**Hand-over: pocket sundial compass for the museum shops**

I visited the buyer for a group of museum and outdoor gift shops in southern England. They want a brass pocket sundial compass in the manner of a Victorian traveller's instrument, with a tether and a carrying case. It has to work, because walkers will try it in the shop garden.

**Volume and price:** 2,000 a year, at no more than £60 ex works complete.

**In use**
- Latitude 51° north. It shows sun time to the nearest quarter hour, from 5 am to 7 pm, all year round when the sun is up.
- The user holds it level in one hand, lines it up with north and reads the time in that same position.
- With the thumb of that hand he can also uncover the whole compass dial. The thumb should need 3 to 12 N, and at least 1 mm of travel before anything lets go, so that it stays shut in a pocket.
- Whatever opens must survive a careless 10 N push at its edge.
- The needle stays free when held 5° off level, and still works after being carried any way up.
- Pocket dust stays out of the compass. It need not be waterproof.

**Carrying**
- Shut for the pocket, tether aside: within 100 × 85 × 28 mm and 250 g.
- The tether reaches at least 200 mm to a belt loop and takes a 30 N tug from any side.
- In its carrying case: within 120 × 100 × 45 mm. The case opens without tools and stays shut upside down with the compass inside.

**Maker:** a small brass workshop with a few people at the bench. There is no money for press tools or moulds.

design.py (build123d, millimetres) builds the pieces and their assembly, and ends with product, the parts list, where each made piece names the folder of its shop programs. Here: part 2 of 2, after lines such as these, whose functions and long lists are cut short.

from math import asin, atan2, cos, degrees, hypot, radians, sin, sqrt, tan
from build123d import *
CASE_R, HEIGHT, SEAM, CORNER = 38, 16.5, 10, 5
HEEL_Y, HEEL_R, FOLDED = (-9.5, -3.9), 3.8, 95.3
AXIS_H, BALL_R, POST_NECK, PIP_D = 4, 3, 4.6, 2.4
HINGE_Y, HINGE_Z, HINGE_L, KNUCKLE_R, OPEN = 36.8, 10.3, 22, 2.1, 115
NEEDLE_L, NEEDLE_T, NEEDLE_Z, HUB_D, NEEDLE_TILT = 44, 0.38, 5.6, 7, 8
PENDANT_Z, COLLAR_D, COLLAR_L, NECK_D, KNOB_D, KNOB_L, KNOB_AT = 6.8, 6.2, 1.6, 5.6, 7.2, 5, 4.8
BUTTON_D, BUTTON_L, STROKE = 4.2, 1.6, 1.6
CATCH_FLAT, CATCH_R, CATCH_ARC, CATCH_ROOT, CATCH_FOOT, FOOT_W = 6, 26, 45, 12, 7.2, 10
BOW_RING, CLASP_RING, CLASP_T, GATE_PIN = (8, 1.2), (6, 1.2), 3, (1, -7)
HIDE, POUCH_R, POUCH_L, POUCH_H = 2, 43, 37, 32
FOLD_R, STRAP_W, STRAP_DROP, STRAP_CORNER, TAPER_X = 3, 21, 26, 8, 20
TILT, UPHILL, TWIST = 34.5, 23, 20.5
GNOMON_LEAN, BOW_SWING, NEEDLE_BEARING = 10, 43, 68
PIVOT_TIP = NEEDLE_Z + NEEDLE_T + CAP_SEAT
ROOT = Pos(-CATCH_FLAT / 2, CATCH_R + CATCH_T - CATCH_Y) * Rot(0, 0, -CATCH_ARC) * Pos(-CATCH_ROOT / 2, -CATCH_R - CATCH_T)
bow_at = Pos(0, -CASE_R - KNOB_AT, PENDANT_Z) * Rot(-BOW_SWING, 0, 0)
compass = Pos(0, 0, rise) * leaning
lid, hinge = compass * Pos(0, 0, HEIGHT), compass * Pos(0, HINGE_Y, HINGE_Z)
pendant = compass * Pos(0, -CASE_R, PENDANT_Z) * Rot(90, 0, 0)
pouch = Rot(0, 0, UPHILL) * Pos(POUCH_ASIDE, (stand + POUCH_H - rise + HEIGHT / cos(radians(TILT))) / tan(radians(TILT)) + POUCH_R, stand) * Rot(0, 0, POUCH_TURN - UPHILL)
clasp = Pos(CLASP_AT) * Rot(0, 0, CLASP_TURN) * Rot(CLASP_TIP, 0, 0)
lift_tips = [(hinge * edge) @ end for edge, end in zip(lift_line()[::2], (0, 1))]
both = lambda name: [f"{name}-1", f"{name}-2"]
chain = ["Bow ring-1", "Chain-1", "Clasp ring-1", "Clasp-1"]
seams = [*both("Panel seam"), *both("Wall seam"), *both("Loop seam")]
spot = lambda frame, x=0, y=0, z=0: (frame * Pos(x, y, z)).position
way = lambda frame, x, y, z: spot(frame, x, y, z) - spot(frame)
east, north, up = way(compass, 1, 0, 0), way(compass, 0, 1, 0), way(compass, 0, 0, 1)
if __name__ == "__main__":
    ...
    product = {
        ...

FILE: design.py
        "joins": [
            ["Body leaf-1", "Body-1", "solder"], ["Pendant-1", "Body-1", "solder"], ["Keeper-1", "Lid-1", "solder"],  # soft solder, but silver solder for the keeper
            ["Dial-1", "Body-1", "glue"], ["Pivot-1", "Body-1", "press"], ["Spacer-1", "Body-1", "glue"],  # the spacer's bead of glue also seals the notch over the dial's tab
            ["Bezel-1", "Body-1", "press"], ["Bezel-1", "Body-1", "glue"],  # retaining compound in the press fit holds it against the gasket
            ["Needle cap-1", "Needle-1", "stake"], ["Jewel-1", "Needle cap-1", "glue"],
            ["Button clip-1", "Button-1", "snap"], *[[a, b, "linked"] for a, b in zip(["Bow-1", *chain], chain)],
            *[[a, b, "sew"] for a, b in (("Case wall-1", "Case front-1"), ("Case wall-1", "Case back-1"), ("Strap loop-1", "Case front-1"), ("Panel seam-1", "Case front-1"), ("Panel seam-2", "Case back-1"))],
            *[[seam, "Case wall-1", "sew"] for seam in both("Wall seam")], *[[seam, "Strap loop-1", "sew"] for seam in both("Loop seam")],
        ],
        "joints": [
            {"name": "button", "type": "slide", "on": "case", "moves": "button", "at": spot(pendant), "axis": north, "range": [0, STROKE]},
            {"name": "lid", "type": "hinge", "on": "case", "moves": "lid", "at": spot(hinge), "axis": -east, "range": [0, OPEN], "after": {"button": STROKE}, "holds_by": ["catch", "Lid-1"]},
            {"name": "gnomon", "type": "hinge", "on": "lid", "moves": "gnomon", "at": spot(lid, 0, 0, AXIS_H), "axis": north, "range": [-GNOMON_LEAN, FOLDED - GNOMON_LEAN], "holds_by": ["Pinch screw, thread lock-1", "Gnomon-1"]},
            {"name": "needle", "type": "ball", "on": "case", "moves": "needle", "at": spot(compass, 0, 0, PIVOT_TIP), "axis": up, "range": [-NEEDLE_TILT, NEEDLE_TILT], "holds_by": "load"},  # the earth's field turns it and holds it on north
            {"name": "bow", "type": "hinge", "on": "case", "moves": "bow", "at": spot(compass * bow_at), "axis": east, "slack": True},
            {"name": "gate", "type": "hinge", "on": "bow", "moves": "gate", "at": spot(clasp, *GATE_PIN), "axis": way(clasp, 0, 0, 1), "range": [0, 30]},
        ],
        "stops": [
            {"joint": "button", "at": 0, "between": ["Button clip-1", "Pendant-1"]}, {"joint": "button", "at": STROKE, "between": ["Button-1", "Pendant-1"]},
            {"joint": "lid", "at": 0, "between": ["Lid-1", "Body-1"]}, {"joint": "lid", "at": OPEN, "between": ["Lid leaf-1", "Body leaf-1"]},
            {"joint": "gnomon", "at": -GNOMON_LEAN, "between": ["Gnomon-1", "Lid-1"]}, {"joint": "gnomon", "at": FOLDED - GNOMON_LEAN, "between": ["Gnomon-1", "Lid-1"]},
        ],
        "limbs": [
            {"name": "catch", "of": "Catch spring-1", "box": [[-21, -CASE_R, 0], [CATCH_FLAT, -25.5, HEIGHT]], "at": spot(compass * ROOT, CATCH_ROOT / 2, 0, PENDANT_Z), "axis": up, "range": [0, 5]},
            {"name": "strap", "of": "Case back-1", "box": [[-2 * POUCH_R, -STRAP_W, HIDE + 0.5], [-POUCH_R - HIDE / 2, STRAP_W, POUCH_H - HIDE]],
             "at": spot(pouch, -POUCH_R - 2 * HIDE, 0, POUCH_H - HIDE), "axis": way(pouch, 0, 1, 0), "range": [0, 60]},
        ],
        "followers": [{"joint": "catch", "between": ["catch", "Button-1"], "toward": -1}],
        "springs": [{"copy": "Lift spring-1", "from": ["case", lift_tips[0]], "to": ["lid", lift_tips[1]]}],
        "order": [
            {"group": "leather case", "steps": [
                {"put": ["Case wall-1"]},
                {"put": ["Stud screw, thread lock-1"], "from": way(pouch, 1, 0, 0), "travel": 12},
                {"put": ["Stud-1"], "from": way(pouch, -1, 0, 0), "travel": 10},
                {"put": ["Case front-1"], "from": [0, 0, 1], "travel": 10},
                {"put": ["Case back-1"], "in_place": "wound"},  # folded over the mouth; the strap goes through the loop and onto the stud after sewing
                {"put": ["Strap loop-1"], "from": [0, 0, 1], "travel": 10},
                {"put": seams, "in_place": "threaded"}]},
            {"put": ["Body-1"]},
            {"put": ["Body leaf-1"], "from": up, "travel": 15},
            {"put": ["Pendant-1"], "from": -north, "travel": 10},
            {"put": ["Catch spring-1"], "from": up, "travel": 15},
            {"put": both("Spring rivet"), "from": -up, "travel": 6},
            {"put": ["Button-1"], "from": -north, "travel": 20},
            {"put": ["Button clip-1"], "from": up, "travel": 10},
            {"put": ["Pivot-1"], "from": up, "travel": 15},
            {"put": ["Dial-1"], "from": up, "travel": 15},
            {"put": ["Spacer-1"], "from": up, "travel": 15},
            {"group": "needle", "steps": [{"put": ["Needle-1"]}, {"put": ["Needle cap-1"], "from": up, "travel": 5}, {"put": ["Jewel-1"], "from": up, "travel": 5}]},
            {"put": ["@needle"], "from": up, "travel": 15},
            {"put": ["Gasket-1"], "from": up, "travel": 10},
            {"put": ["Glass-1"], "from": up, "travel": 10},
            {"put": ["Bezel-1"], "from": up, "travel": 15},
            {"put": ["Lift spring-1"], "from": up, "travel": 10},
            {"group": "lid", "steps": [
                {"put": ["Lid-1"]}, {"put": ["Keeper-1"], "from": -up, "travel": 10}, {"put": ["Lid leaf-1"], "from": -up, "travel": 10}, {"put": both("Lid rivet"), "from": up, "travel": 6},
                {"group": "gnomon", "steps": [{"put": ["Gnomon-1"]}, {"put": ["North post-1"], "from": north, "travel": 6}, {"put": ["South post-1"], "from": -north, "travel": 6}]},
                {"put": ["@gnomon"], "from": up, "travel": 10}, {"put": both("Post nut, thread lock"), "from": -up, "travel": 10},
                {"put": ["Pinch screw, thread lock-1"], "from": north, "travel": 6}]},
            {"put": ["@lid"], "from": up, "travel": 15},
            {"put": ["Hinge pin-1"], "from": east, "travel": 30},
            {"put": ["Bow-1"], "in_place": "opened"},
            {"put": [*chain, "Clasp gate-1"], "in_place": "threaded"},  # its closed ring goes on before the bow's second end is sprung in
            {"put": ["@leather case"], "from": way(Rot(0, 0, UPHILL), 0, 1, 0), "travel": 30},
        ],
        "spec": {
            "loads": [{"on": "Bow-1", "newtons": 30, "way": -north}],
            "work": [{"drive": "button", "by": "finger", "out": "catch", "travel": 4}],
        },
        "show": [
            {"move": {"gnomon": -GNOMON_LEAN, "needle.turn": -NEEDLE_BEARING - 20, "strap": 60, "gate": 30}, "seconds": 1},
            {"move": {"gnomon": FOLDED - GNOMON_LEAN, "needle.turn": -NEEDLE_BEARING, "strap": 0, "gate": 0}, "seconds": 1},
            {"move": {"button": STROKE}, "seconds": 0.4},
            {"move": {"lid": OPEN}, "seconds": 1.2},
            {"move": {"needle.turn": 0}, "seconds": 0.8},
            {"move": {"lid": 0}, "seconds": 1},
            {"move": {"button": 0, "gnomon": 0}, "seconds": 0.8},
        ],
    }
